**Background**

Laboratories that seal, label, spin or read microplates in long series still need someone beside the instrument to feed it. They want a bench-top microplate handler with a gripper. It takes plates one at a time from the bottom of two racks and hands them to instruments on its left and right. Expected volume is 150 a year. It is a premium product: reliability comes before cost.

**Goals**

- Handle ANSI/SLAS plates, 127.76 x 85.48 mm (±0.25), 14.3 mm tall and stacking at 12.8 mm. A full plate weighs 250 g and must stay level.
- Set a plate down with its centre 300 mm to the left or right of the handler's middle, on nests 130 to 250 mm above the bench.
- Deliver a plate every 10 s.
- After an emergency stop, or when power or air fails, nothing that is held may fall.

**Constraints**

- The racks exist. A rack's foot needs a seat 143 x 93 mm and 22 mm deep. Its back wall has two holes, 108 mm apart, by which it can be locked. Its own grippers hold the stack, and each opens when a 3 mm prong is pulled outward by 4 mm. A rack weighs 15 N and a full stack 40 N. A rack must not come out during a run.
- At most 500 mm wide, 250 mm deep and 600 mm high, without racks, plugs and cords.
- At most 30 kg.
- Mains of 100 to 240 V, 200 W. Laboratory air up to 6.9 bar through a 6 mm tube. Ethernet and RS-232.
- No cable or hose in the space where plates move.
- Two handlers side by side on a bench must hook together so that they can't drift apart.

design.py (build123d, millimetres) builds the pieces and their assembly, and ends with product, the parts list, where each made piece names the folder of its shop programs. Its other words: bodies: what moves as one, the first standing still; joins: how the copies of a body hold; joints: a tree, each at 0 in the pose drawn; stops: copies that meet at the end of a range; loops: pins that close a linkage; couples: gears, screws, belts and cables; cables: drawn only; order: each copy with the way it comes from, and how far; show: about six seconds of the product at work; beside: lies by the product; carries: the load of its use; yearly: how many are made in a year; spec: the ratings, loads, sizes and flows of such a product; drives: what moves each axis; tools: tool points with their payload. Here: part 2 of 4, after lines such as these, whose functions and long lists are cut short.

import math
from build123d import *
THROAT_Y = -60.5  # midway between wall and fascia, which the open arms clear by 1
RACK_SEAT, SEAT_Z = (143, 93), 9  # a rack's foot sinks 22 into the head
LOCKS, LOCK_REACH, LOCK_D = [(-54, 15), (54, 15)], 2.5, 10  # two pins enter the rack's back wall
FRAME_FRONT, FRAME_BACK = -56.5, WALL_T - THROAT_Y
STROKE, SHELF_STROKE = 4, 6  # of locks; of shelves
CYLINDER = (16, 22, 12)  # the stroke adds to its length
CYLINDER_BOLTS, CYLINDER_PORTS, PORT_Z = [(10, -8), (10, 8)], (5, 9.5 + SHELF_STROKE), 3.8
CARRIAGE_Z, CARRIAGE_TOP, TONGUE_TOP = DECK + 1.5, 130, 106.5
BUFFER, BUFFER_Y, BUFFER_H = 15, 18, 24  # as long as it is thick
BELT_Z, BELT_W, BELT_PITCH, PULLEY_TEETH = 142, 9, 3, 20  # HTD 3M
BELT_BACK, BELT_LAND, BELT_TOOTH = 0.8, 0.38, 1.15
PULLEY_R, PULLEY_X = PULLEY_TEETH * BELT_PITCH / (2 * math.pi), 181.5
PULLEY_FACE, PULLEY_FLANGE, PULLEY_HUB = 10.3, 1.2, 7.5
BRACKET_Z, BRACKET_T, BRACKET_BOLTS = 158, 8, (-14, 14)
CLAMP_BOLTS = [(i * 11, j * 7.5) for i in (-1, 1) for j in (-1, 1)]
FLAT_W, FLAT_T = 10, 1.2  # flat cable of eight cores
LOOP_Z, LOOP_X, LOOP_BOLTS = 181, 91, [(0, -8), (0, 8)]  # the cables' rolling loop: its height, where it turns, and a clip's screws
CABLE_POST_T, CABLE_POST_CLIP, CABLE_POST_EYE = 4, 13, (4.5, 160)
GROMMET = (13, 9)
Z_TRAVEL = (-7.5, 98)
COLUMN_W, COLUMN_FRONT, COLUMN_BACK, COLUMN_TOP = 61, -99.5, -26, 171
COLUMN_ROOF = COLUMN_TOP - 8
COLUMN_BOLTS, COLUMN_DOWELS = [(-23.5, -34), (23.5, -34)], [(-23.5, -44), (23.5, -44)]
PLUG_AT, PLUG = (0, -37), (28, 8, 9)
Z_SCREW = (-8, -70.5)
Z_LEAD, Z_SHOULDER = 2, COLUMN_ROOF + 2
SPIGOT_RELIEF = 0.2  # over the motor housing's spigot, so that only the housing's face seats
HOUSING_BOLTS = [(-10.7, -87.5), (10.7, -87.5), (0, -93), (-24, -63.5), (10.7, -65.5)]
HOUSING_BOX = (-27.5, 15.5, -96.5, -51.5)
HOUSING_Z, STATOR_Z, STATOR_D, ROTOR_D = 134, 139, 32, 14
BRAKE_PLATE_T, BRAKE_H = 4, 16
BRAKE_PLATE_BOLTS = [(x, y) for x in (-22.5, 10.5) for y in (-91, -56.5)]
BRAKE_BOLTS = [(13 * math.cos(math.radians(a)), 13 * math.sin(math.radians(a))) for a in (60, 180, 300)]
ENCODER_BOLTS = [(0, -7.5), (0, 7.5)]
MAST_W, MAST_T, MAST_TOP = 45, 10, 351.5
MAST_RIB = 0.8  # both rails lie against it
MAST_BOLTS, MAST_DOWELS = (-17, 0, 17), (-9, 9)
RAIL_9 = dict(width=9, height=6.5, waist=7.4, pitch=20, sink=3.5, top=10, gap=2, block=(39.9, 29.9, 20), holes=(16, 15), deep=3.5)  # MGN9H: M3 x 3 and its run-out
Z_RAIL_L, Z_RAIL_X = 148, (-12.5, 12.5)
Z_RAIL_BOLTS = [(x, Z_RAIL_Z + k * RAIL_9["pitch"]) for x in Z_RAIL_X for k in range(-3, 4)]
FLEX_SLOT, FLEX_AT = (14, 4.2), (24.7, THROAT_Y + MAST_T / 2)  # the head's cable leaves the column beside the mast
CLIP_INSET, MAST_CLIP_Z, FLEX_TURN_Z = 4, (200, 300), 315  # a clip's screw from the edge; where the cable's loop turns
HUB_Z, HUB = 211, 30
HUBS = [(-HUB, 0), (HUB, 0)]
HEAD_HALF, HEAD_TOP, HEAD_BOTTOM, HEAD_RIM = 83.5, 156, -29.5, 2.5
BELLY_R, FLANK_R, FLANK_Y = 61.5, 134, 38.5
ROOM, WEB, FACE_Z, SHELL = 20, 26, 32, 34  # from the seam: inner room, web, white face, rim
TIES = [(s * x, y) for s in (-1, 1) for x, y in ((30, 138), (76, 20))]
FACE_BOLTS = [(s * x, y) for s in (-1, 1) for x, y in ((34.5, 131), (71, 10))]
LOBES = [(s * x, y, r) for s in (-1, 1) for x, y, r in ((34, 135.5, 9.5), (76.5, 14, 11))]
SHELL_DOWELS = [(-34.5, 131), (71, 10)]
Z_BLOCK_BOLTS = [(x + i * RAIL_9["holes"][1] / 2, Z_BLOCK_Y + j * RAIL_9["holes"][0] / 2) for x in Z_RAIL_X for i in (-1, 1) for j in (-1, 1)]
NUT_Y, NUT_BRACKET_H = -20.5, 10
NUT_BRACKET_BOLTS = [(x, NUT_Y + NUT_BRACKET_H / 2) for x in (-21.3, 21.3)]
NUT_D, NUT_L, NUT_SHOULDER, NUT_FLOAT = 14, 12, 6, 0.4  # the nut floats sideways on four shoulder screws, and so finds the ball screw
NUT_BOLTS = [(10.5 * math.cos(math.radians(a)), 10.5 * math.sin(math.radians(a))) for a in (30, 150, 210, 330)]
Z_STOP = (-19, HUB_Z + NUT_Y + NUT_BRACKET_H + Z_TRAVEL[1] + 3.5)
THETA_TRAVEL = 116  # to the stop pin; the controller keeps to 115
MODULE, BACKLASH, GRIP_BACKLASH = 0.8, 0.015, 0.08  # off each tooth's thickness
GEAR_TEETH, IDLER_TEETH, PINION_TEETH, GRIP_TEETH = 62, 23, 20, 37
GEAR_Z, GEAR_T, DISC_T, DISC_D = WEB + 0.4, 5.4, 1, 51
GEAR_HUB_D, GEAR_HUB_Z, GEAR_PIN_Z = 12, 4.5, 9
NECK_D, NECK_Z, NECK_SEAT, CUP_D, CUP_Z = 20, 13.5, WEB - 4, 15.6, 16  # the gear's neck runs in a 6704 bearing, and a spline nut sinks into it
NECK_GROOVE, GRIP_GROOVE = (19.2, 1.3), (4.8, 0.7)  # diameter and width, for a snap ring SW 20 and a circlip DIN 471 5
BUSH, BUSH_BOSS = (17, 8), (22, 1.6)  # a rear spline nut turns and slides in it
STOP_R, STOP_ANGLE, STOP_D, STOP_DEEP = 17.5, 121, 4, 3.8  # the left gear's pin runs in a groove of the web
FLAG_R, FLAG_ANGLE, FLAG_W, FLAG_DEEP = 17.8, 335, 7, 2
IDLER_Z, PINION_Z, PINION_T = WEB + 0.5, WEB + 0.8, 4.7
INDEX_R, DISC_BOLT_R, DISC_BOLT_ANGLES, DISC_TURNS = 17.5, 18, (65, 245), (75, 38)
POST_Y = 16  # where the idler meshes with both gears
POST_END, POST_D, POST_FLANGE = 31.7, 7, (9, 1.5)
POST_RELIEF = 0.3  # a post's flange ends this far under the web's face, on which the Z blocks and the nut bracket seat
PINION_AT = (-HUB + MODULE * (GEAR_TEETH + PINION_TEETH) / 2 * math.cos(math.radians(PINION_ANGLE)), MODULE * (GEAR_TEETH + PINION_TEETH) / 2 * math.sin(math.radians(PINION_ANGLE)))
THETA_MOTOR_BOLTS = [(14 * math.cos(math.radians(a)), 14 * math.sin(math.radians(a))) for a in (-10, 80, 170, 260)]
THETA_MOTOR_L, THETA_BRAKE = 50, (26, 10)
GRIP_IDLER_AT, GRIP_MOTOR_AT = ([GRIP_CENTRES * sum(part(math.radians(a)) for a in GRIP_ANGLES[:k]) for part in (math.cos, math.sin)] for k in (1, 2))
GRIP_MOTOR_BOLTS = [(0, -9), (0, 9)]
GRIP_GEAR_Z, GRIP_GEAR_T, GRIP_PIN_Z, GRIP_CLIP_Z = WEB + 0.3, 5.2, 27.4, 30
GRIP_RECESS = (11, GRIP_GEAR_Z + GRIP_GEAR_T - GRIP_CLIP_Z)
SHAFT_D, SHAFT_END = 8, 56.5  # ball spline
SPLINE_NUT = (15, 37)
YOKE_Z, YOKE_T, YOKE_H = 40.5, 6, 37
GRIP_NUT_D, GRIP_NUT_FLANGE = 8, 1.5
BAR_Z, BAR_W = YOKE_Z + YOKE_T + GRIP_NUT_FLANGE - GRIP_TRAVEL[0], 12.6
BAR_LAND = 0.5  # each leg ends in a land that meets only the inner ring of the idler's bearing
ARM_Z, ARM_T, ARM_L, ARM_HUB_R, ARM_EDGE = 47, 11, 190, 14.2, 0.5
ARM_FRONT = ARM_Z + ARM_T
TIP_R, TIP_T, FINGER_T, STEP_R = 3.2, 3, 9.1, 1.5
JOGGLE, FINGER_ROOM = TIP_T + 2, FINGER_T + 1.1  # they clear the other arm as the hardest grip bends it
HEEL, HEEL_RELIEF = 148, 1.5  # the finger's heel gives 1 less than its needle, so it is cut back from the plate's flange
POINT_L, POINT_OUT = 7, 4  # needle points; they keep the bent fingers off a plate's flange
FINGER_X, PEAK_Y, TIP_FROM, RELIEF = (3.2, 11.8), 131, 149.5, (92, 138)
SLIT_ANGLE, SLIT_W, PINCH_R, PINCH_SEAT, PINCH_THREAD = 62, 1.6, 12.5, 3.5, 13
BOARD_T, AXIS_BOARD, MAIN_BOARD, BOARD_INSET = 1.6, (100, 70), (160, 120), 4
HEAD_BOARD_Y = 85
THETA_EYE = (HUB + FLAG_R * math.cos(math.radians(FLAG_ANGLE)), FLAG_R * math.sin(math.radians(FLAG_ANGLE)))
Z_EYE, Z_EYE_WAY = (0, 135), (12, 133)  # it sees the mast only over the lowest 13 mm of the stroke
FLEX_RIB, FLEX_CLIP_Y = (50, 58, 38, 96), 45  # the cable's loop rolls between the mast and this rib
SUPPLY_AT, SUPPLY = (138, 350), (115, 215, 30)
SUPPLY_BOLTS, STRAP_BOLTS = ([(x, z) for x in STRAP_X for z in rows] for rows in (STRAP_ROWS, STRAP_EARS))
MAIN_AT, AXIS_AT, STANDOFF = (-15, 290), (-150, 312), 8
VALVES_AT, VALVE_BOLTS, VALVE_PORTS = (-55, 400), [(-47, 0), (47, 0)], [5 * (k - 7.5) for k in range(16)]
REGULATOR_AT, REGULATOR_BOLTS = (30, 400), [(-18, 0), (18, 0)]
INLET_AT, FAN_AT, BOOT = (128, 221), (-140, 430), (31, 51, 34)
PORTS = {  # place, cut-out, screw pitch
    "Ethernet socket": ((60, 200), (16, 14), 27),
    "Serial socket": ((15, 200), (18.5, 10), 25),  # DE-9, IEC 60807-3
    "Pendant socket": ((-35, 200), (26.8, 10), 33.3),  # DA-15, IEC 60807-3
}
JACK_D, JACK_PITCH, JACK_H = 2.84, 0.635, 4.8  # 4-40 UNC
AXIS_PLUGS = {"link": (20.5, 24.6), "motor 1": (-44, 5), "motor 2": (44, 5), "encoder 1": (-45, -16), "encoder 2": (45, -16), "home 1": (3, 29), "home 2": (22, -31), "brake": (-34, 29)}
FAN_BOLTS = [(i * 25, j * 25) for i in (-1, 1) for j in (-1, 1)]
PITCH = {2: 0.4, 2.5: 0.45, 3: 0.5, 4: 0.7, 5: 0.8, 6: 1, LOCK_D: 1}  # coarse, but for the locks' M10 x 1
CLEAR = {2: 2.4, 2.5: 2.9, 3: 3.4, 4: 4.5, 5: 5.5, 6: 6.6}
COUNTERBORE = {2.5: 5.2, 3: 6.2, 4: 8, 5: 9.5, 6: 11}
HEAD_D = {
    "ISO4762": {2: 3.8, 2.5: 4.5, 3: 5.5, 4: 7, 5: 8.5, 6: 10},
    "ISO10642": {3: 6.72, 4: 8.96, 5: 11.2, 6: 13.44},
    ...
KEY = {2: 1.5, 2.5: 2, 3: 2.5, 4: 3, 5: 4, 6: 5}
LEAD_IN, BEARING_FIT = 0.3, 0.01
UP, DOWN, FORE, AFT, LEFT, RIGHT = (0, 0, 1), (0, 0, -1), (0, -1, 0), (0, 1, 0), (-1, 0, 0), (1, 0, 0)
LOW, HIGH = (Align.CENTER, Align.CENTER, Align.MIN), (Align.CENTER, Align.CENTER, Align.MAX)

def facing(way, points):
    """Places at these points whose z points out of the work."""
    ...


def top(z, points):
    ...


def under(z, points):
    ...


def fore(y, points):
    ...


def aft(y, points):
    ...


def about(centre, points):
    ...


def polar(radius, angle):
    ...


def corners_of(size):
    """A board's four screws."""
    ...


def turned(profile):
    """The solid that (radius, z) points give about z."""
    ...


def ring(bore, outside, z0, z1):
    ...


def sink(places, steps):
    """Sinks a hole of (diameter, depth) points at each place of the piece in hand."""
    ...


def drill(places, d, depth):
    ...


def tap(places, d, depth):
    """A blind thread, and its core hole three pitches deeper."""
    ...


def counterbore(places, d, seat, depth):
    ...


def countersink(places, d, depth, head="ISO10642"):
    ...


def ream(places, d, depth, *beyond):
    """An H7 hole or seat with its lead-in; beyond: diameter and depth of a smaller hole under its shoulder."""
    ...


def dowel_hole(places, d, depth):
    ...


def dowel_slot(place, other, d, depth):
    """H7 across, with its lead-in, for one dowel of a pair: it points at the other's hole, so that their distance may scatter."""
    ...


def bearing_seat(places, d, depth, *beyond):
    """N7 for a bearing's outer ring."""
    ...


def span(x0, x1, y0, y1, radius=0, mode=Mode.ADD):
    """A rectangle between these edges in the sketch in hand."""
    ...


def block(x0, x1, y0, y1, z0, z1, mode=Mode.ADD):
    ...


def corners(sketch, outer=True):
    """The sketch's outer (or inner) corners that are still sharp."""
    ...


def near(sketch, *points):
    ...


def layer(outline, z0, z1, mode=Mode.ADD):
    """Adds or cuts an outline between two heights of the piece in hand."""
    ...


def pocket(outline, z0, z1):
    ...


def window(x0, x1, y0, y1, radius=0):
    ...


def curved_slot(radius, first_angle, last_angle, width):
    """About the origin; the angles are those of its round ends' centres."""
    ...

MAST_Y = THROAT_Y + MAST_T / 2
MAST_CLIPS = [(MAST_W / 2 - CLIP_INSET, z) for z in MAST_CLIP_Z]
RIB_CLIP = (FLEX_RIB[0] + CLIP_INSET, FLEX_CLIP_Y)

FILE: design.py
def make_column():
    """z = 0 is its underside."""
    half, height, roof = COLUMN_W / 2, COLUMN_TOP - CARRIAGE_TOP, COLUMN_ROOF - CARRIAGE_TOP
    with BuildPart() as column:
        layer(window(-half, half, COLUMN_FRONT, COLUMN_BACK, 2.5), 0, height)
        fillet(column.edges().group_by(Axis.Z)[-1], 2)
        pocket(window(-28, 28, HOUSING_BOX[2] - 0.5, HOUSING_BOX[3] + 1.5, 5.5), 0, roof)
        pocket(window(-4.3, 4.3, HOUSING_BOX[3] - 5, PLUG_AT[1] + 3, 4.2), 0, 22)  # cable way
        pocket(window(-4.3, 19.5, HOUSING_BOX[3] - 5, PLUG_AT[1] - 5.5, 4.2), 0, 22)
        with BuildSketch():
            with Locations(PLUG_AT):
                SlotOverall(PLUG[0] + 0.1, PLUG[1] + 0.1)
        extrude(amount=PLUG[2], mode=Mode.SUBTRACT)
        ream(under(roof, [Z_SCREW]), 20, Z_SHOULDER + SPIGOT_RELIEF - COLUMN_ROOF, 12.5, height - roof)
        counterbore(top(height, HOUSING_BOLTS), 3, 4, height - roof)
        counterbore(under(roof, [(x, MAST_Y) for x in MAST_BOLTS]), 4, 4.2, height - roof)
        slot, hole = top(height, [(x, MAST_Y) for x in MAST_DOWELS])
        ream([hole], 3, 6, 2.8, height - roof)
        dowel_slot(slot, hole, 3, 5.5)
        with BuildSketch(Plane.XY.offset(height)):
            with Locations(FLEX_AT):
                SlotOverall(*FLEX_SLOT, rotation=90)
        extrude(amount=roof - height, mode=Mode.SUBTRACT)
        tap(under(0, COLUMN_BOLTS), 6, 19)
        slot, hole = under(0, COLUMN_DOWELS)
        dowel_hole([hole], 4, 9)
        dowel_slot(slot, hole, 4, 8.5)
    return column.part


def make_z_motor_housing():
    """Holds the screw's bearings and the stator; z = 0 is its underside."""
    height, shoulder = COLUMN_ROOF - HOUSING_Z, Z_SHOULDER - HOUSING_Z
    with BuildPart() as housing:
        layer(window(*HOUSING_BOX, 5.5), 0, height)
        layer(Pos(*Z_SCREW) * Sketch([Face(Wire.make_circle(9.98))]), height, shoulder)
        bearing_seat(top(shoulder, [Z_SCREW]), 15, 10, 12.5, 12)
        ream(under(0, [Z_SCREW]), STATOR_D, STATOR_Z + 10 - HOUSING_Z, STATOR_D - 2.5, shoulder - 11.5)
        block(Z_SCREW[0], HOUSING_BOX[1], Z_SCREW[1] - 3.5, Z_SCREW[1] + 3.5, 0, 4.5, Mode.SUBTRACT)  # the leads' way
        tap(top(height, HOUSING_BOLTS), 3, 7)
        tap(under(0, BRAKE_PLATE_BOLTS), 3, 7)
    return housing.part


def make_rotor_hub():
    """Carries the rotor and clamps the bearings; z = 0 is the nut's face."""
    r = ROTOR_D / 2 - 0.02
    with BuildPart() as hub:
        add(turned([(3, 0), (r - LEAD_IN, 0), (r, LEAD_IN), (r, 10), (8.5, 10), (8.5, 11.5), (5.3, 11.5), (5.3, 16), (3, 16)]))
        block(0, 3.9, -1, 1, 0, 16, Mode.SUBTRACT)
    return hub.part


def make_brake_plate():
    with BuildPart() as plate:
        with BuildSketch():
            span(*HOUSING_BOX, 5.5)
            with Locations(Z_SCREW):
                Circle(6.5, mode=Mode.SUBTRACT)
            span(HOUSING_BOX[1] - 6, HOUSING_BOX[1] + 5, Z_SCREW[1] - 4, Z_SCREW[1] + 4, 2, Mode.SUBTRACT)
        extrude(amount=BRAKE_PLATE_T)
        countersink(under(0, BRAKE_PLATE_BOLTS), 3, BRAKE_PLATE_T)
        drill(under(0, about(Z_SCREW, BRAKE_BOLTS)), 2.5, BRAKE_PLATE_T)
    return plate.part


def make_mast():
    """Lying with its front up: y is its height over the column. The grip screw passes through its slot."""
    height, hub = MAST_TOP - COLUMN_TOP, HUB_Z - COLUMN_TOP
    with BuildPart() as mast:
        with BuildSketch(mode=Mode.PRIVATE) as front:
            span(-MAST_W / 2, MAST_W / 2, 0, height)
            chamfer(front.vertices().group_by(Axis.Y)[-1], 3)
            with Locations((0, hub + sum(Z_TRAVEL) / 2)):
                SlotCenterToCenter(Z_TRAVEL[1] - Z_TRAVEL[0] + 4, 8, rotation=90, mode=Mode.SUBTRACT)
        extrude(Pos(0, 0, -MAST_RIB) * front.sketch, amount=MAST_RIB + MAST_T, dir=UP)
        for s in (-1, 1):
            block(s * (Z_RAIL_X[1] - RAIL_9["width"] / 2), s * MAST_W, 0, height, -MAST_RIB, 0, Mode.SUBTRACT)
        drill(top(MAST_T, [(x, z - COLUMN_TOP) for x, z in Z_RAIL_BOLTS + MAST_CLIPS]), 3, MAST_T)
        drill(top(MAST_T, [(Z_STOP[0], Z_STOP[1] - COLUMN_TOP)]), 4, MAST_T)
        tap(fore(0, [(x, MAST_T / 2) for x in MAST_BOLTS]), 4, 14)
        dowel_hole(fore(0, [(x, MAST_T / 2) for x in MAST_DOWELS]), 3, 7)
    return mast.part


def make_nut_bracket():
    """About the ball screw; z = 0 is the face for the nut's flange."""
    front, back = THROAT_Y - ROOM - Z_SCREW[1], THROAT_Y - 1 - Z_SCREW[1]
    left, right = (x - Z_SCREW[0] for x, _ in NUT_BRACKET_BOLTS)
    with BuildPart() as holder:
        with BuildSketch() as plan:
            span(left - 3.7, 22, front, back)
            span(0, right + 3.7, front, front + 12)  # this ear passes the mast's cable clips
            fillet(corners(plan), 1)
            fillet(corners(plan, False), 5.2)
        extrude(amount=NUT_BRACKET_H)
        ream(under(0, [(0, 0)]), NUT_D + 2 * NUT_FLOAT, NUT_BRACKET_H)
        drill(under(0, NUT_BOLTS), 3, NUT_BRACKET_H)
        tap(fore(front, [(x, NUT_BRACKET_H / 2) for x in (left, right)]), 3, 6.5)
    return holder.part


# ================================================================ head
def pear(inset=0):
    """The head's outline, drawn in by inset."""
    half, flank, crown = HEAD_HALF - inset, FLANK_R - inset, HEAD_TOP - inset
    centre = HEAD_HALF - FLANK_R
    shoulder = (centre + math.sqrt(flank**2 - (crown - FLANK_Y) ** 2), crown)
    heel, hip = (HEAD_HALF - BELLY_R, HEAD_BOTTOM + inset), (half, HEAD_BOTTOM + BELLY_R)
    with BuildSketch() as outline:
        with BuildLine():
            Line((0, heel[1]), heel)
            RadiusArc(heel, hip, inset - BELLY_R)
            Line(hip, (half, FLANK_Y))
            RadiusArc((half, FLANK_Y), shoulder, -flank)
            Line(shoulder, (0, crown))
            mirror(about=Plane.YZ)
        make_face()
        fillet(outline.vertices().group_by(Axis.Y)[-1].filter_by(lambda v: abs(v.X) > 1), 12 - inset)
    return outline.sketch


def hollow(bosses, radius, play=0):
    """What lies inside the rim, less round bosses, with corners of this radius."""
    with BuildSketch() as room:
        add(pear(HEAD_RIM + radius))
        for x, y, r in bosses:
            with Locations((x, y)):
                Circle(r + radius, mode=Mode.SUBTRACT)
        offset(amount=radius - play)
    return room.sketch


TIE_BOSSES = [(x, y, 4.6) for x, y in TIES]


def shell():
    """What both halves of the head share; z = 0 is the seam."""
    with BuildPart() as half:
        layer(pear(), 0, SHELL)
        fillet(half.edges().group_by(Axis.Z)[-1], 1.5)
        pocket(hollow(TIE_BOSSES, 2.2), FACE_Z, SHELL)
        room = hollow(LOBES, 3.2)
        pocket(room, WEB, FACE_Z)
        pocket(room, 0, ROOM)
        block(-26, 26, HEAD_BOTTOM - 1, HEAD_BOTTOM + 5, 0, ROOM, Mode.SUBTRACT)  # where the mast and the cable enter
        tap(top(FACE_Z, FACE_BOLTS), 2.5, 6)
    return half.part


def post_holes(points):
    ream(top(WEB, points), POST_D, WEB - ROOM - POST_FLANGE[1])
    drill(under(ROOM, points), POST_FLANGE[0] + 0.5, POST_FLANGE[1])


def make_front_shell():
    link, swing = AXIS_PLUGS["link"][0], THETA_TRAVEL - math.degrees(0.1 / STOP_R)
    with BuildSketch() as opening:  # the board's parts look in through it
        with Locations((0, HEAD_BOARD_Y)):
            Rectangle(AXIS_BOARD[0] + 3, AXIS_BOARD[1] + 3)
        for x, y in about((0, HEAD_BOARD_Y), corners_of(AXIS_BOARD)):
            span(x - 3.8 * math.copysign(1, x), 2 * x, y - math.copysign(3.8, y - HEAD_BOARD_Y), y + math.copysign(20, y - HEAD_BOARD_Y), 3, Mode.SUBTRACT)
        span(link - 9.5, link + 9.5, HEAD_BOARD_Y - 46, HEAD_BOARD_Y)
        fillet(corners(opening), 4.2)
    with BuildPart() as front:
        add(shell())
        pocket(opening.sketch, ROOM, WEB)
        counterbore(top(SHELL, TIES), 3, SHELL / 2, SHELL)
        slot, hole = under(0, SHELL_DOWELS)
        dowel_hole([hole], 3, 6)
        dowel_slot(slot, hole, 3, 5.5)
        web = WEB - ROOM
        drill(top(WEB, about((0, HEAD_BOARD_Y), corners_of(AXIS_BOARD))), 3, web)
        drill(top(WEB, [(0, 0), Z_EYE_WAY]), 7, web)
        bearing_seat(top(WEB, HUBS), *BEARINGS["6704"][1:], 25.4, web)
        pocket(Pos(*HUBS[0]) * curved_slot(STOP_R, STOP_ANGLE - swing, STOP_ANGLE + swing, STOP_D + 0.2), WEB - STOP_DEEP, WEB)
        post_holes([(0, -POST_Y), (0, POST_Y)])
        ream(top(WEB, [PINION_AT]), 20, web)
        counterbore(top(WEB, about(PINION_AT, THETA_MOTOR_BOLTS) + NUT_BRACKET_BOLTS), 3, 3, web)
        ream(top(WEB, [THETA_EYE, Z_EYE]), 4, web)
    return front.part


def make_rear_shell():
    """Seen from behind, so its x runs the other way."""
    motor, web = (-GRIP_MOTOR_AT[0], GRIP_MOTOR_AT[1]), WEB - ROOM
    with BuildPart() as rear:
        add(shell())
        pocket(window(-36, 36, 62, 118, 8), ROOM, WEB)
        layer(window(-FLEX_RIB[0], -FLEX_RIB[1], *FLEX_RIB[2:], 3.9), 0, ROOM)
        tap(under(0, [(-RIB_CLIP[0], RIB_CLIP[1])]), 3, 6)
        with Locations(*top(WEB, HUBS)):
            Cylinder(BUSH_BOSS[0] / 2, BUSH_BOSS[1], align=LOW)
        ream(top(WEB + BUSH_BOSS[1], HUBS), BUSH[0], web + BUSH_BOSS[1])  # H7, the housing of a wrapped bush ISO 3547
        post_holes([(-GRIP_IDLER_AT[0], GRIP_IDLER_AT[1])])
        drill(top(WEB, [(-PINION_AT[0], PINION_AT[1])]), 38, web)
        tap(under(0, TIES), 3, 10)
        dowel_hole(under(0, [(-x, y) for x, y in SHELL_DOWELS]), 3, 5)
        counterbore(top(WEB, Z_BLOCK_BOLTS), 3, 3, web)
        bearing_seat(under(ROOM, [(0, 0)]), 11, 5, 9.2, web)  # its shoulder faces the centre bar's, so that the grip screw is held both ways
        ream(top(WEB, [motor]), 11, web)
        counterbore(top(WEB, about(motor, GRIP_MOTOR_BOLTS)), 2.5, 3, web)
    return rear.part


def make_front_face():
    with BuildPart() as face:
        with BuildSketch() as outline:
            add(hollow(TIE_BOSSES, 2.2, 0.3))
            with Locations(*HUBS):
                Circle(DISC_D / 2 + 0.5, mode=Mode.SUBTRACT)
            with Locations((0, POST_Y)):
                Circle(BAR_W / 2 + 0.5, mode=Mode.SUBTRACT)
            span(-HUB, HUB, HEAD_BOTTOM, POST_Y, mode=Mode.SUBTRACT)
            span(-HEAD_HALF, HEAD_HALF, HEAD_BOTTOM, -16, mode=Mode.SUBTRACT)
        extrude(amount=SHELL - FACE_Z, dir=UP)
        countersink(top(SHELL - FACE_Z, FACE_BOLTS), 2.5, SHELL - FACE_Z, "ISO7046")
    return face.part

def make_rear_face():
    with BuildPart() as face:
        layer(hollow(TIE_BOSSES, 2.2, 0.3), 0, SHELL - FACE_Z)
        drill(top(SHELL - FACE_Z, HUBS), SPLINE_NUT[0] + 1.5, SHELL - FACE_Z)
        drill(top(SHELL - FACE_Z, [(-PINION_AT[0], PINION_AT[1])]), THETA_BRAKE[0] + 1, SHELL - FACE_Z)
        drill(top(SHELL - FACE_Z, [(0, 0), (-GRIP_IDLER_AT[0], GRIP_IDLER_AT[1])]), 8, SHELL - FACE_Z)
        countersink(top(SHELL - FACE_Z, FACE_BOLTS), 2.5, SHELL - FACE_Z, "ISO7046")
    return face.part


def teeth(count, backlash=BACKLASH):
    """An involute gear's outline, 20 degrees, with a tooth on +x."""
    pitch = MODULE * count / 2
    base, tip, root = pitch * math.cos(math.radians(20)), pitch + MODULE, pitch - 1.25 * MODULE
    involute = lambda r: math.tan(a := math.acos(min(base / r, 1))) - a
    half = lambda r: math.degrees((math.pi * MODULE / 2 - backlash) / (2 * pitch) + involute(pitch) - involute(r))
    flank = [root + (tip - root) * k / 4 for k in range(5)]
    with BuildSketch() as outline:
        Polygon(*[polar(r, 360 * k / count + s * half(r)) for k in range(count) for s in (-1, 1) for r in flank[::-s]], align=None)
    return outline.sketch


DISC_BOLTS = [polar(DISC_BOLT_R, a) for a in DISC_BOLT_ANGLES]


def make_theta_gear():
    """Bonded and pinned to its shaft. Its neck slides into the front bearing, behind which a snap ring holds it; z as in the head."""
    front, hub, neck = GEAR_Z + GEAR_T, GEAR_HUB_D / 2, NECK_D / 2 - 0.01
    flag = FLAG_ANGLE - RIGHT_TURN - math.degrees(FLAG_W / 2 / FLAG_R)
    with BuildPart() as gear:
        layer(teeth(GEAR_TEETH), GEAR_Z, front)
        add(turned([(0, GEAR_HUB_Z), (hub, GEAR_HUB_Z), (hub, NECK_Z), (neck - 1, NECK_Z), (neck, NECK_Z + 1), (neck, WEB), (neck + 1.1, WEB), (neck + 1.1, GEAR_Z), (0, GEAR_Z)]))
        add(ring(NECK_GROOVE[0], NECK_D, NECK_SEAT - NECK_GROOVE[1], NECK_SEAT), mode=Mode.SUBTRACT)
        drill(top(front, [(0, 0)]), CUP_D, front - CUP_Z)
        ream(under(GEAR_HUB_Z, [(0, 0)]), SHAFT_D, CUP_Z - GEAR_HUB_Z)
        drill(aft(GEAR_HUB_D / 2, [(0, GEAR_PIN_Z)]), 3, GEAR_HUB_D)
        for (x, _), (bolt_x, bolt_y), turn, disc in zip(HUBS, NUT_BRACKET_BOLTS, (LEFT_TURN, RIGHT_TURN), DISC_TURNS):  # one piece serves both sides
            drill(on([Rot(0, 0, disc - turn)], top(front, DISC_BOLTS)), 2.5, GEAR_T)
            drill(on([Rot(0, 0, -turn)], top(front, [(bolt_x - x, bolt_y)])), COUNTERBORE[3], GEAR_T)  # the way to a screw of the nut bracket
        ream(under(GEAR_Z, [polar(STOP_R, STOP_ANGLE - LEFT_TURN)]), STOP_D, GEAR_T)
        pocket(curved_slot(FLAG_R, flag - THETA_TRAVEL, flag, FLAG_W), GEAR_Z, GEAR_Z + FLAG_DEEP)
    return gear.part


def make_guard_disc():
    with BuildPart() as disc:
        with BuildSketch():
            Circle(DISC_D / 2)
            Circle(CUP_D / 2 + 0.5, mode=Mode.SUBTRACT)
            with Locations(*DISC_BOLTS):
                Circle(CLEAR[2.5] / 2, mode=Mode.SUBTRACT)
            with Locations((INDEX_R, 0)):
                Circle(1, mode=Mode.SUBTRACT)
            with Locations((DISC_D / 2 + 1.5, 0)):  # marks the home position
                Circle(4.5, mode=Mode.SUBTRACT)
        extrude(amount=DISC_T)
    return disc.part


def make_idler_gear():
    """On a 686 bearing."""
    _, outside, width = BEARINGS["686"]
    with BuildPart() as gear:
        layer(teeth(IDLER_TEETH), 0, width)
        bearing_seat(top(width, [(0, 0)]), outside, width)
    return gear.part


def make_theta_pinion():
    with BuildPart() as pinion:
        layer(teeth(PINION_TEETH), 0, PINION_T)
        Cylinder(6, 5, align=HIGH)
        ream(under(-5, [(0, 0)]), 6, 5 + PINION_T)
        drill(facing(RIGHT, [(6, 0, -2.5)]), 3, 4)
    return pinion.part


def make_grip_gear():
    """z = 0 is the hub's face; its slot takes the shaft's cross pin, its recess a circlip."""
    with BuildPart() as gear:
        Cylinder(6, 1.7, align=LOW)
        layer(teeth(GRIP_TEETH, GRIP_BACKLASH), 1.7, GRIP_GEAR_T)
        ream(under(0, [(0, 0)]), 5, GRIP_GEAR_T)
        drill(top(GRIP_GEAR_T, [(0, 0)]), *GRIP_RECESS)
        with BuildSketch():
            SlotOverall(10.4, 2.1)
        extrude(amount=2.2, mode=Mode.SUBTRACT)
    return gear.part


def make_post():
    """Pressed into a web from inside: an idler's axle and the centre bar's seat."""
    (flange, step), seat, shoulder, end = POST_FLANGE, POST_D / 2 + 0.015, IDLER_Z - ROOM, POST_END - ROOM
    with BuildPart() as post:
        add(turned([(1.5, POST_RELIEF), (flange / 2, POST_RELIEF), (flange / 2, step), (seat, step), (seat, shoulder), (2.99, shoulder), (2.99, end - LEAD_IN), (2.99 - LEAD_IN, end), (1.5, end)]))
    return post.part


def make_yoke():
    with BuildPart() as yoke:
        with BuildSketch():
            SlotCenterToCenter(2 * HUB, YOKE_H)
            with Locations((0, -POST_Y - 5), (0, POST_Y + 5)):  # the centre bar's legs pass here
                SlotCenterToCenter(10, BAR_W + 1, rotation=90, mode=Mode.SUBTRACT)
        extrude(amount=YOKE_T)
        bearing_seat(under(0, HUBS), 24, 5, 21.5, YOKE_T)
        ream(top(YOKE_T, [(0, 0)]), GRIP_NUT_D, YOKE_T)
        drill(aft(POST_Y, [(0, YOKE_T / 2)]), 3, POST_Y)  # a set screw locks the nut
    return yoke.part


def make_centre_bar():
    """z = 0 is the end of its legs."""
    inner, height = BAR_Z - POST_END, ARM_FRONT - POST_END
    with BuildPart() as bar:
        with BuildSketch(Plane.XY.offset(inner)):
            SlotCenterToCenter(2 * POST_Y, BAR_W, rotation=90)
        extrude(amount=height - inner)
        fillet(bar.edges().group_by(Axis.Z)[-1], 1.5)
        with Locations((0, -POST_Y), (0, POST_Y)):
            Cylinder(BAR_W / 2, inner, align=LOW)
            add(ring(POST_D, BAR_W, 0, BAR_LAND), mode=Mode.SUBTRACT)
        counterbore(top(height, [(0, -POST_Y), (0, POST_Y)]), 3, 3.2, height)
        bearing_seat(under(inner, [(0, 0)]), 9, 4, 7, height - inner)
    return bar.part


def pinch(hand):
    """The seat of an arm's pinch screw, square to its slit."""
    along, across = Vector(*polar(1, SLIT_ANGLE)), Vector(*polar(1, SLIT_ANGLE + 90))
    seat = along * PINCH_R + across * PINCH_SEAT
    return Location(Plane((hand * seat.X, seat.Y, ARM_T / 2), z_dir=(hand * across.X, across.Y, 0)))


def arm_plans(hand):
    """The outlines of the whole arm and of its raised body, which ends in a round peak; it bows toward hand * x."""
    inner, outer = FINGER_X
    bends = [((31.7, -7.8), 4), ((55.4, 14.3), 20), ((55.4, 58.9), 25), ((outer, 133), 3.2), ((outer, 176.5), 4)]
    bends_back = [((inner, 181.3), 3.2), ((inner, 113), 4), ((27.6, 70.3), 6), ((50, 58), 12), ((36, 33), 18), ((37.5, 5), 7.5), ((10.8, 20.3), 1)]
    hub_low, hub_high = polar(ARM_HUB_R, -78), polar(ARM_HUB_R, 118)
    tip_out, tip_in = (about((0, ARM_L), [polar(TIP_R, a)])[0] for a in (38, 214))
    side = lambda points: [(hand * x, y) for x, y in points]
    with BuildSketch() as outline:
        with BuildLine():
            Polyline(*side([hub_low, *(p for p, _ in bends), tip_out]))
            ThreePointArc(*side([tip_out, (0, ARM_L + TIP_R), tip_in]))
            Polyline(*side([tip_in, *(p for p, _ in bends_back), hub_high]))
            ThreePointArc(*side([hub_high, (-ARM_HUB_R, 0), hub_low]))
        make_face()
        for point, radius in bends + bends_back:
            fillet(near(outline, *side([point])), radius)
    with BuildSketch() as body:
        add(outline.sketch)
        Polygon(*side([(-2, 111), (20, 149), (20, 200), (-9, 200), (-9, 111)])[::hand], align=None, mode=Mode.SUBTRACT)
        with Locations(*side([(outer + 0.4, PEAK_Y)])):
            Rectangle(10, 10, align=(Align.CENTER, Align.MIN), mode=Mode.SUBTRACT)
        fillet(body.vertices().group_by(Axis.Y)[-1], 1.2)
    return outline.sketch, body.sketch


def arm(hand):
    """z = 0 is the side toward the plate."""
    outline, body = arm_plans(hand)
    with BuildSketch() as slit:
        with Locations(polar(15, 90 - hand * (90 - SLIT_ANGLE))):
            Rectangle(24, SLIT_W, rotation=90 - hand * (90 - SLIT_ANGLE))
    with BuildPart() as piece:
        layer(outline, 0, FINGER_T)
        layer(body, FINGER_T, ARM_T)
        chamfer(piece.edges().group_by(Axis.Z)[-1], ARM_EDGE)
        block(-60, 60, TIP_FROM, 200, TIP_T, ARM_T, Mode.SUBTRACT)
        fillet([piece.edges().filter_by(Axis.X).sort_by_distance((0, TIP_FROM, z))[0] for z in (TIP_T, FINGER_T)], STEP_R)
        block(-60, 60, *RELIEF, 0, JOGGLE, Mode.SUBTRACT)  # the other arm's tip passes here
        block(-60, 60, RELIEF[1], HEEL, 0, HEEL_RELIEF, Mode.SUBTRACT)
        pocket(window(hand * 4, hand * 24.5, 72, 98.5, 3.2), 0, FINGER_ROOM)  # and its finger here, at the end of the swing
        ream(under(0, [(0, 0)]), SPLINE_NUT[0], ARM_T)
        pocket(slit.sketch, 0, ARM_T)
        drill(under(0, [(0, ARM_L)]), 3, TIP_T)
        core = 3 - PITCH[3]
        sink([pinch(hand) * Pos(0, 0, 9)], [(COUNTERBORE[3], 0), (COUNTERBORE[3], 9), (CLEAR[3], 9), (CLEAR[3], 9 + PINCH_SEAT), (3, 9 + PINCH_SEAT), (3, 9 + PINCH_THREAD), (core, 9 + PINCH_THREAD), (core, 10.5 + PINCH_THREAD)])
    return piece.part


def make_arm_right():
    return arm(1)


def make_arm_left():
    return arm(-1)


def board(size):
    with BuildPart() as laminate:
        Box(*size, BOARD_T, align=LOW)
        drill(top(BOARD_T, corners_of(size)), 3.2, BOARD_T)
    return laminate.part


def make_axis_board():
    with BuildPart() as laminate:
        add(board(AXIS_BOARD))
        drill(top(BOARD_T, about(AXIS_PLUGS["link"], [(-2.35, 5.8), (2.35, 5.8)])), 3, BOARD_T)  # the pegs of its right-angle header
    return laminate.part


def make_controller_board():
    return board(MAIN_BOARD)


# ================================================================ bought parts, to their catalogue sizes
def screw(kind, d, length):
    r, head = d / 2, HEAD_D[kind][d] / 2
    shank = [(0, -length), (r - 0.1 * d, -length), (r, 0.1 * d - length)]
    height = {"ISO4762": d, "ISO7380": 0.55 * d, "ISO7045": 0.8 * d}.get(kind, 0)
    if kind == "ISO4762":
        crown = [(r, 0), (head, 0), (head, 0.9 * d), (head - 0.1 * d, d)]
    elif height:
        crown = [(r, 0), (head, 0), (head, 0.25 * height), (0.85 * head, 0.65 * height), (0.5 * head, height)]
    else:
        crown = [(r, r - head), (head, 0)]
    with BuildPart() as piece:
        add(turned([*shank, *crown, (0, height)]))
        with BuildSketch(Plane.XY.offset(height)):
            if kind in ("ISO7045", "ISO7046"):
                Rectangle(d, 0.22 * d)
                Rectangle(0.22 * d, d)
            else:
                RegularPolygon(KEY[d] / 2 * (1 if kind == "ISO4762" else 0.8), 6, major_radius=False)
        extrude(amount=-0.35 * d - 0.15 * height, mode=Mode.SUBTRACT)
    return piece.part


def set_screw(d, length, point=0.3):
    with BuildPart() as piece:
        add(turned([(0, -length), (d / 2 - point, -length), (d / 2, point - length), (d / 2, 0), (0, 0)]))
        with BuildSketch():
            RegularPolygon(d / 4, 6, major_radius=False)
        extrude(amount=-d / 2, mode=Mode.SUBTRACT)
    return piece.part


def hex_nut(d, across, height):
    with BuildPart() as piece:
        with BuildSketch():
            RegularPolygon(across / 2, 6, major_radius=False)
            Circle(d / 2, mode=Mode.SUBTRACT)
        extrude(amount=height)
    return piece.part


def lock_nut(d, across, height):
    return hex_nut(d, across, height) + turned([(d / 2, height), (0.75 * d, height), (0.64 * d, height + 0.3 * d), (d / 2, height + 0.3 * d)])


def dowel(d, length):
    r, end = d / 2, d / 10
    return turned([(0, 0), (r - end, 0), (r, end), (r, length - end), (r - end, length), (0, length)])


def key(length):
    """DIN 6885 A, 2 x 2: along z from 0, its back at x = 0."""
    with BuildPart() as piece:
        with BuildSketch(Plane.YZ):
            with Locations((0, length / 2)):
                SlotOverall(length, 2, rotation=90)
        extrude(amount=2)
    return piece.part


def make_spline_shaft():
    """With two raceways; the maker cuts the cross hole, and centres and taps both ends M4. z as in the head."""
    with BuildPart() as shaft:
        Cylinder(SHAFT_D / 2 - 0.01, 2 * SHAFT_END)
        chamfer(shaft.edges().filter_by(GeomType.CIRCLE), 0.5)
        sink(top(SHAFT_END, [(0, 0)]) + under(-SHAFT_END, [(0, 0)]), [(5.8, 0), (4, 1.5), (4, 10)])
        with PolarLocations(SHAFT_D / 2, 2):
            Cylinder(0.8, 2 * SHAFT_END, mode=Mode.SUBTRACT)
        drill(aft(SHAFT_D / 2, [(0, GEAR_PIN_Z)]), 3, SHAFT_D)
    return shaft.part


def make_spline_nut():
    r, length = SPLINE_NUT[0] / 2 - 0.01, SPLINE_NUT[1]
    with BuildPart() as nut:
        add(turned([(SHAFT_D / 2 + 0.02, 0), (r - 0.5, 0), (r, 0.5), (r, length - 0.5), (r - 0.5, length), (SHAFT_D / 2 + 0.5, length), (SHAFT_D / 2 + 0.02, length - 0.5)]))
        with Locations((0, 0, length / 2)), PolarLocations(SHAFT_D / 2, 2):
            Cylinder(0.78, length - 9)
    return nut.part


def make_grip_point():
    """Its socket end on z = 0, a 60 degree needle toward -z."""
    with BuildPart() as point:
        add(turned([(0, -POINT_L), (1.5, 1.5 * math.sqrt(3) - POINT_L), (1.5, 0), (0, 0)]))
        with BuildSketch():
            RegularPolygon(0.75, 6, major_radius=False)
        extrude(amount=-1.5, mode=Mode.SUBTRACT)
    return point.part


def make_shoulder_screw():
    """The shoulder's end on z = 0, the thread toward -z."""
    with BuildPart() as piece:
        add(turned([(0, -7), (1.2, -7), (1.5, -6.7), (1.5, -1.5), (1.1, -1.5), (1.1, 0), (2, 0), (2, NUT_SHOULDER), (3.5, NUT_SHOULDER), (3.5, NUT_SHOULDER + 3), (0, NUT_SHOULDER + 3)]))
        with BuildSketch(Plane.XY.offset(NUT_SHOULDER + 3)):
            RegularPolygon(1, 6, major_radius=False)
        extrude(amount=-1.5, mode=Mode.SUBTRACT)
    return piece.part


def open_ring(groove, outside):
    """A circlip or snap ring for this groove."""
    bore, thickness = groove[0], groove[1] - 0.1
    with BuildPart() as clip:
        add(ring(bore, outside, 0, thickness))
        block(0, outside, -0.6, 0.6, 0, thickness, Mode.SUBTRACT)
    return clip.part


BEARINGS = {"684": (4, 9, 4), "685": (5, 11, 5), "686": (6, 13, 5), "696": (6, 15, 5), "6704": (20, 27, 4), "6802": (15, 24, 5)}


def inner_ring(number):
    bore, outside, width = BEARINGS[number]
    return ring(bore, bore + 0.325 * (outside - bore), 0, width)


def outer_ring(number):
    """With the balls and shields."""
    bore, outside, width = BEARINGS[number]
    gap, lip, rim = bore / 2 + 0.1625 * (outside - bore) + 0.05, outside / 2 - 0.15 * (outside - bore), outside / 2
    return turned([(gap, 0.3), (lip, 0.3), (lip, 0), (rim, 0), (rim, width), (lip, width), (lip, width - 0.3), (gap, width - 0.3)])


def rail_section(size, play=0):
    w, n, h = size["width"] / 2 + play, size["waist"] / 2 + play, size["height"]
    side = [(w, -play), (w, h * 0.45), (n, h * 0.58), (n, h * 0.68), (w, h * 0.8), (w, h + play)]
    with BuildSketch(Plane.YZ) as section:
        Polygon(*side, *[(-y, z) for y, z in side[::-1]], align=None)
    return section.sketch


def rail(size, length):
    with BuildPart() as piece:
        extrude(rail_section(size), amount=length / 2, both=True)
        count = int((length - 10) // size["pitch"]) + 1
        sink(top(size["height"], [((k - (count - 1) / 2) * size["pitch"], 0) for k in range(count)]), [(6, 0), (6, size["sink"]), (3.5, size["sink"]), (3.5, size["height"])])
    return piece.part


def block_holes(size):
    return [(i * size["holes"][0] / 2, j * size["holes"][1] / 2) for i in (-1, 1) for j in (-1, 1)]


def rail_block(size):
    length, steel, width = size["block"]
    with BuildPart() as piece:
        block(-steel / 2, steel / 2, -width / 2, width / 2, size["gap"], size["top"])
        block(-length / 2, length / 2, 0.4 - width / 2, width / 2 - 0.4, size["gap"], size["top"] - 0.5)  # end caps and wipers
        extrude(rail_section(size, 0.05), amount=length / 2, both=True, mode=Mode.SUBTRACT)
        drill(top(size["top"], block_holes(size)), 3, size["deep"])
    return piece.part


def gear_motor(d, gearbox, length, pilot, shaft, bolts, thread):
    """The case: its face on z = 0, the gearbox, the motor and the encoder cap behind it."""
    r = d / 2
    with BuildPart() as case:
        add(turned([(0, -length), (r - 2, -length), (r - 1, 1 - length), (r - 1, 7 - length), (r - 0.4, 7 - length), (r - 0.4, -gearbox), (r, -gearbox), (r, 0), (pilot / 2 - 0.02, 0), (pilot / 2 - 0.02, 1.5), (0, 1.5)]))
        sink(top(1.5, [(0, 0)]), [(shaft + 0.1, 0), (shaft + 0.1, 6), (shaft + 3.1, 6), (shaft + 3.1, 12.1)])
        drill(top(0, bolts), thread, 2.4 * thread)
    return case.part


def make_theta_motor():
    with BuildPart() as case:
        add(gear_motor(36, 26, THETA_MOTOR_L, 20, 6, THETA_MOTOR_BOLTS, 3))
        add(ring(0, THETA_BRAKE[0], -THETA_MOTOR_L - THETA_BRAKE[1], -THETA_MOTOR_L))
    return case.part


def motor_shaft(d, length, flat=0, pin=0):
    with BuildPart() as shaft:
        add(turned([(0, -10.5), (d / 2 + 1.5, -10.5), (d / 2 + 1.5, -4.6), (d / 2, -4.6), (d / 2, length - 0.4), (d / 2 - 0.4, length), (0, length)]))
        if flat:
            block(d / 2 - 0.5, d, -d, d, length - flat, length, Mode.SUBTRACT)
        if pin:
            drill(facing(RIGHT, [(d, 0, pin)]), 2, 2 * d)
            add(ring(GRIP_GROOVE[0], 2 * d, GRIP_CLIP_Z - ROOM, GRIP_CLIP_Z - ROOM + GRIP_GROOVE[1]), mode=Mode.SUBTRACT)
    return shaft.part


def toothed_wheel(bore):
    """An HTD 3M wheel between its flanges, about the belt's middle."""
    outside, face = PULLEY_R - BELT_LAND, PULLEY_FACE / 2
    with BuildPart() as wheel:
        with BuildSketch():
            Circle(outside)
            with PolarLocations(outside, PULLEY_TEETH, 180 / PULLEY_TEETH):
                RectangleRounded(2.6, 2.2, 0.6, mode=Mode.SUBTRACT)
            Circle(bore / 2, mode=Mode.SUBTRACT)
        extrude(amount=face, both=True)
        add([ring(bore, 23, s * face, s * (face + PULLEY_FLANGE)) for s in (-1, 1)])
    return wheel.part


PULLEY_SIDE = PULLEY_FACE / 2 + PULLEY_FLANGE


def make_x_pulley():
    with BuildPart() as pulley:
        add(toothed_wheel(8))
        add(ring(8, 16, PULLEY_SIDE, PULLEY_SIDE + PULLEY_HUB))
        drill(facing(RIGHT, [(8, 0, PULLEY_SIDE + PULLEY_HUB / 2)]), 4, 5)
    return pulley.part


def make_x_buffer():
    return turned([(0, -10), (2, -10), (2, 0), (BUFFER / 2, 0), (BUFFER / 2, BUFFER), (0, BUFFER)])


def make_loop_clip():
    """A bridge on z = 0 over three flat cables that run along x."""
    with BuildPart() as clip:
        layer(window(-4, 4, -12, 12, 1), 0, 6)
        block(-4, 4, -FLAT_W / 2 - 0.2, FLAT_W / 2 + 0.2, 0, 3 * FLAT_T, Mode.SUBTRACT)
        drill(top(6, LOOP_BOLTS), CLEAR[3], 6)
    return clip.part


def make_mast_clip():
    """About its screw, on z = 0; its leg holds a flat cable against the edge at +x."""
    leg = CLIP_INSET + FLAT_T
    with BuildPart() as clip:
        block(-3.5, leg + 1.5, -4, 4, 0, 1.5)
        block(leg, leg + 1.5, -4, 4, -FLAT_W - 0.5, 0)
        drill(top(1.5, [(0, 0)]), CLEAR[3], 1.5)
    return clip.part


def make_idler_sleeve():
    reach = BRACKET_Z - BELT_Z
    return turned([(2.6, -PULLEY_SIDE - 1), (6, -PULLEY_SIDE - 1), (6, -PULLEY_SIDE - 0.05), (4.97, -PULLEY_SIDE - 0.05), (4.97, PULLEY_SIDE + 0.05), (6, PULLEY_SIDE + 0.05), (6, reach), (2.6, reach)])


def belt_point(s, h):
    """s along the pitch line from the left end of the front run, h outside it."""
    run, bend = 2 * PULLEY_X, math.pi * PULLEY_R
    side, s = (1, s) if s < run + bend else (-1, s - run - bend)
    turn = max(s - run, 0) / PULLEY_R
    return side * (min(s, run) - PULLEY_X + (PULLEY_R + h) * math.sin(turn)), -side * (PULLEY_R + h) * math.cos(turn)


def make_belt():
    count = round(4 * PULLEY_X / BELT_PITCH) + PULLEY_TEETH
    tooth = [(-1, 0), (-0.5, BELT_TOOTH), (0.5, BELT_TOOTH), (1, 0)]
    with BuildPart() as belt:
        with BuildSketch():
            SlotCenterToCenter(2 * PULLEY_X, 2 * (PULLEY_R + BELT_BACK))
            Polygon(*[belt_point((k + 0.5) * BELT_PITCH + u, -BELT_LAND - depth) for k in range(count) for u, depth in tooth], align=None, mode=Mode.SUBTRACT)
        extrude(amount=BELT_W / 2, both=True)
    return belt.part


BELT_THICK = BELT_BACK + BELT_LAND + BELT_TOOTH


def make_belt_clamp():
    with BuildPart() as clamp:
        layer(window(-15, 15, -11, 11, 2), -BELT_THICK, 4)
        block(-15, 15, -BELT_W / 2 - 0.2, BELT_W / 2 + 0.2, -BELT_THICK, 0, Mode.SUBTRACT)
        drill(top(4, CLAMP_BOLTS), CLEAR[3], 4 + BELT_THICK)
    return clamp.part


def make_ball_screw():
    with BuildPart() as spindle:
        add(turned([(0, -55), (2, -55), (2, -30), (3, -30), (3, 0), (4, 0), (4, 149.5), (3.5, 150), (0, 150)]))
        add(Pos(1.8, 0, -21) * key(8), mode=Mode.SUBTRACT)
        block(1.5, 3, -3, 3, -55, -38, Mode.SUBTRACT)  # a flat for the brake's hub
    return spindle.part


def make_brake_hub():
    with BuildPart() as hub:
        add(ring(4.03, 11.8, 4.1, 12))
        block(1.52, 3, -2, 2, 4.1, 12)
    return hub.part


def make_cable_bush():
    with BuildPart() as bush:
        with BuildSketch():
            SlotOverall(FLEX_SLOT[0] - 0.1, FLEX_SLOT[1] - 0.1, rotation=90)
            SlotOverall(FLEX_SLOT[0] - 1.7, FLEX_SLOT[1] - 1.7, rotation=90, mode=Mode.SUBTRACT)
        extrude(amount=COLUMN_ROOF - COLUMN_TOP)
    return bush.part


def make_grommet():
    """Its groove holds the cable post, from z = 0."""
    with BuildPart() as grommet:
        for grow, z0, z1 in ((0, 0, CABLE_POST_T), (2, -1, 0), (2, CABLE_POST_T, CABLE_POST_T + 1)):
            with BuildSketch(Plane.XY.offset(z0)):
                SlotOverall(GROMMET[0] + grow, GROMMET[1] + grow)
                SlotOverall(GROMMET[0] - 2.5, GROMMET[1] - 2.5, mode=Mode.SUBTRACT)
            extrude(amount=z1 - z0)
    return grommet.part


def make_ball_nut():
    flange = NUT_SHOULDER - 0.05
    with BuildPart() as nut:
        add(ring(8, 28, -flange, 0))
        block(-14, 14, -9, 9, -flange, 0, Mode.INTERSECT)
        add(ring(8, NUT_D, 0, NUT_L))
        drill(top(0, NUT_BOLTS), 4 + 2 * NUT_FLOAT, flange)
    return nut.part


def make_stator():
    r = STATOR_D / 2 - 0.02
    return turned([(10, 0), (10.5, 0), (10.5, -2), (11.5, -3), (13.3, -3), (14.3, -2), (14.3, 0), (r, 0), (r, 10), (14.3, 10), (14.3, 12), (13.3, 13), (11.5, 13), (10.5, 12), (10.5, 10), (10, 10)])


def make_brake():
    with BuildPart() as brake:
        add(turned([(2.5, 0), (16, 0), (16, BRAKE_H), (6, BRAKE_H), (6, 4), (2.5, 4)]))
        sink(under(0, BRAKE_BOLTS), [(4.9, 0), (4.9, 3), (CLEAR[2.5], 3), (CLEAR[2.5], BRAKE_H)])
        drill(under(0, ENCODER_BOLTS), 2, 3.8)
    return brake.part


def make_encoder():
    with BuildPart() as encoder:
        Cylinder(10.5, 7, align=HIGH)
        drill(top(0, [(0, 0)]), 7, 4.8)
        drill(top(0, ENCODER_BOLTS), CLEAR[2], 7)
    return encoder.part


def make_connector_half():
    with BuildPart() as half:
        with BuildSketch():
            SlotOverall(*PLUG[:2])
        extrude(amount=PLUG[2])
        drill(under(0, [(2.54 * (k - 4), y) for k in range(9) for y in (-1.5, 1.5)]), 1.2, 3)
    return half.part


def make_grip_screw():
    end = BAR_Z + 4
    with BuildPart() as spindle:
        add(turned([(0, -BAR_Z), (2.1, -BAR_Z), (2.5, 0.4 - BAR_Z), (2.5, -FACE_Z), (2.485, -FACE_Z), (2.485, -ROOM), (2.5, -ROOM), (2.5, BAR_Z), (2, BAR_Z), (2, end), (0, end)]))
        drill(top(end, [(0, 0)]), 2.5, 7)
        drill(facing(RIGHT, [(3, 0, -GRIP_PIN_Z)]), 2, 6)
        add(ring(GRIP_GROOVE[0], 6, -GRIP_CLIP_Z - GRIP_GROOVE[1], -GRIP_CLIP_Z), mode=Mode.SUBTRACT)
    return spindle.part


def make_grip_nut():
    """It is screwed along the lead screw by its flange's flats, into the yoke."""
    r, end = GRIP_NUT_D / 2 - 0.015, YOKE_T + GRIP_NUT_FLANGE
    with BuildPart() as nut:
        add(turned([(2.5, 0), (r - LEAD_IN, 0), (r, LEAD_IN), (r, YOKE_T), (5.5, YOKE_T), (5.5, end), (2.5, end)]))
        block(-5, 5, -6, 6, 0, end, Mode.INTERSECT)
    return nut.part


def cylinder_body(stroke, hole, ports):
    """Its rod leaves toward -x; a tube is pushed into either flank."""
    with BuildPart() as body:
        block(0, CYLINDER[0] + stroke, -CYLINDER[1] / 2, CYLINDER[1] / 2, -CYLINDER[2] / 2, CYLINDER[2] / 2)
        chamfer(body.edges().filter_by(Axis.Z), 0.8)
        sink(facing(LEFT, [(0, 0, 0)]), [(4.05, 0), (4.05, 3), (10, 3), (10, 7 + stroke)])
        drill(top(CYLINDER[2] / 2, CYLINDER_BOLTS), hole, CYLINDER[2])
        drill(aft(CYLINDER[1] / 2, [(x, PORT_Z) for x in ports]) + fore(-CYLINDER[1] / 2, [(x, PORT_Z) for x in ports]), 3.1, 4)
    return body.part


def cylinder_rod(piston):
    """Along z from its shoulder to the piston at this height, the thread toward -z."""
    return turned([(0, -5.5), (1.5, -5.5), (1.5, 0), (2, 0), (2, piston), (4.97, piston), (4.97, piston + 4), (0, piston + 4)])


LOCK_WALL = FRAME_BACK - RACK_SEAT[1] / 2


def make_lock_cylinder():
    """Its hexagon seats on z = 0, its pin leaves toward -z."""
    with BuildPart() as body:
        with BuildSketch():
            RegularPolygon(6, 6, major_radius=False)
        extrude(amount=4)
        add([ring(0, LOCK_D, 0.5 - LOCK_WALL, 0), ring(0, 8, 4, 10)])
        sink(under(0.5 - LOCK_WALL, [(0, 0)]), [(3.05, 0), (3.05, 3), (6, 3), (6, 6 + STROKE)])
        drill(top(10, [(0, 0)]), 3.1, 4)
    return body.part


def make_lock_pin():
    tip, piston = -LOCK_WALL - LOCK_REACH, 3.5 - LOCK_WALL
    return turned([(0, tip), (1.2, tip), (1.5, tip + 0.3), (1.5, piston), (2.97, piston), (2.97, piston + 3), (0, piston + 3)])


def make_notch_sensor():
    with BuildPart() as sensor:
        block(-6.8, 6.5, -3, 3, -6, 0)
        drill(top(0, [(3, 0)]), CLEAR[2.5], 6)
        drill(facing(LEFT, [(-6.8, y, -3) for y in (-1.3, 1.3)]), 1.8, 0.5)
    return sensor.part


def make_eye():
    """A barrel sensor that looks toward -z."""
    return turned([(0, 0.4), (1.4, 0.4), (1.4, 0), (1.98, 0), (1.98, 12), (0, 12)])

def make_power_supply():
    width, length, height = SUPPLY
    with BuildPart() as supply:
        block(-width / 2, width / 2, -length / 2, length / 2, 0, height)
        block(2 - width / 2, width / 2 - 2, length / 2 - 17, length / 2, 18, height, Mode.SUBTRACT)  # the terminals' step
        drill(top(18, [(9.5 * k, length / 2 - 8) for k in range(-4, 5)]), 5.5, 2)
        for k in range(-5, 5):
            block(-42, 42, 16 * k, 16 * k + 5, height - 1, height, Mode.SUBTRACT)  # vents
        block(13, 45, length / 2 - 24, length / 2, 18, height + 15)  # the cover over the mains terminals
        drill(fore(length / 2 - 24, [(21, height + 8.5)]), 6, 4)  # its cord grip
        drill(under(0, SUPPLY_BOLTS), 4, 5.5)
    return supply.part


def make_standoff():
    with BuildPart() as standoff:
        add(hex_nut(3, 5.5, STANDOFF))
        Cylinder(1.5, 6, align=HIGH)
        Cylinder(1.5, 2, align=LOW)
    return standoff.part


def make_valve_manifold():
    with BuildPart() as manifold:
        block(-53, 53, -12, 12, 0, 6)
        block(-41, 41, -20, 20, 0, 16)
        for k in range(6):
            block(13 * k - 38, 13 * k - 27, -17, 24, 16, 42)
        drill(top(6, VALVE_BOLTS), CLEAR[4], 6)
        drill(fore(-20, [(x, 9) for x in VALVE_PORTS]), 3.1, 6)
    return manifold.part


def make_regulator():
    with BuildPart() as regulator:
        block(-24, 24, -10, 10, 0, 6)
        block(-12.5, 12.5, -14, 14, 0, 30)
        add(turned([(0, 30), (11, 30), (11, 40), (9, 42), (9, 54), (0, 54)]))
        drill(top(6, REGULATOR_BOLTS), CLEAR[4], 6)
    return regulator.part


def make_fan():
    with BuildPart() as fan:
        layer(window(-30, 30, -30, 30, 4), 0, 25)
        drill(top(25, [(0, 0)]), 57, 25)
        Cylinder(15.5, 24, align=LOW)
        with PolarLocations(21.5, 3):
            Box(15, 3, 3, align=LOW)
        with Locations((0, 0, 14)), PolarLocations(20.5, 7):
            Box(13, 1.2, 18, rotation=(40, 0, 0))
        drill(under(0, FAN_BOLTS), 4, 12)
    return fan.part


def make_mains_inlet():
    """Its flange lies on the cover's outside, z = 0."""
    with BuildPart() as inlet:
        layer(window(-15.5, 15.5, -25.75, 25.75, 2), 0, 3)
        layer(window(-25, 25, -5, 5, 4), 0, 3)
        layer(window(-13.5, 13.5, -23.5, 23.5, 1.5), -24, 0)
        block(-12, 12, 5.5, 21.5, -13, 3, Mode.SUBTRACT)
        block(-9, 9, -20, -8, 3, 6)  # rocker
        block(-10, 10, -4, 3, 3, 3.6)  # fuse drawer
        drill(top(3, [(-20, 0), (20, 0)]), CLEAR[3], 3)
    return inlet.part


def make_inlet_boot():
    """Pushed over the inlet's tags; the cord leaves by its side, the earth wires by its end."""
    width, height, length = BOOT
    with BuildPart() as boot:
        layer(window(-width / 2, width / 2, -height / 2, height / 2, 3), -length, -3)
        pocket(window(-13.48, 13.48, -23.48, 23.48, 1.5), 2 - length, -3)
        drill(facing(RIGHT, [(width / 2, 0, 6 - length)]), 6, 3)
        drill(under(-length, [(4, 11), (8, 16)]), 2.5, 2)
    return boot.part


def make_mains_plug():
    """Its nose goes into the inlet at z = 0."""
    with BuildPart() as plug:
        block(-12.02, 12.02, -8, 8, -16, 0)
        layer(window(-12, 12, -9, 9, 3), 0, 30)
        add(turned([(0, 30), (5.5, 30), (4.5, 44), (0, 44)]))
    return plug.part


def port_screws(name):
    return [(s * PORTS[name][2] / 2, 0) for s in (-1, 1)]


def make_pendant_plug():
    """Its flange lies on the jack posts at z = 0, and its two screws lock into them."""
    _, (width, height), pitch = PORTS["Pendant socket"]
    with BuildPart() as plug:
        block(2.1 - width / 2, width / 2 - 2.1, 2.1 - height / 2, height / 2 - 2.1, -6, 0)
        layer(window(-pitch / 2 - 3.5, pitch / 2 + 3.5, -7.5, 7.5, 3), 0, 10)
        layer(window(-13, 13, -7.5, 7.5, 3), 10, 28)
        add(turned([(0, 28), (5.5, 28), (4.5, 38), (0, 38)]))
        with Locations(*port_screws("Pendant socket")):
            add([ring(0, JACK_D, -3.2, 0), ring(0, 5.5, 10, 26)])
    return plug.part


def make_jack_post():
    with BuildPart() as post:
        add(hex_nut(JACK_D, 4.75, JACK_H))
        add(ring(0, JACK_D, -6.4, JACK_H - 4))
    return post.part
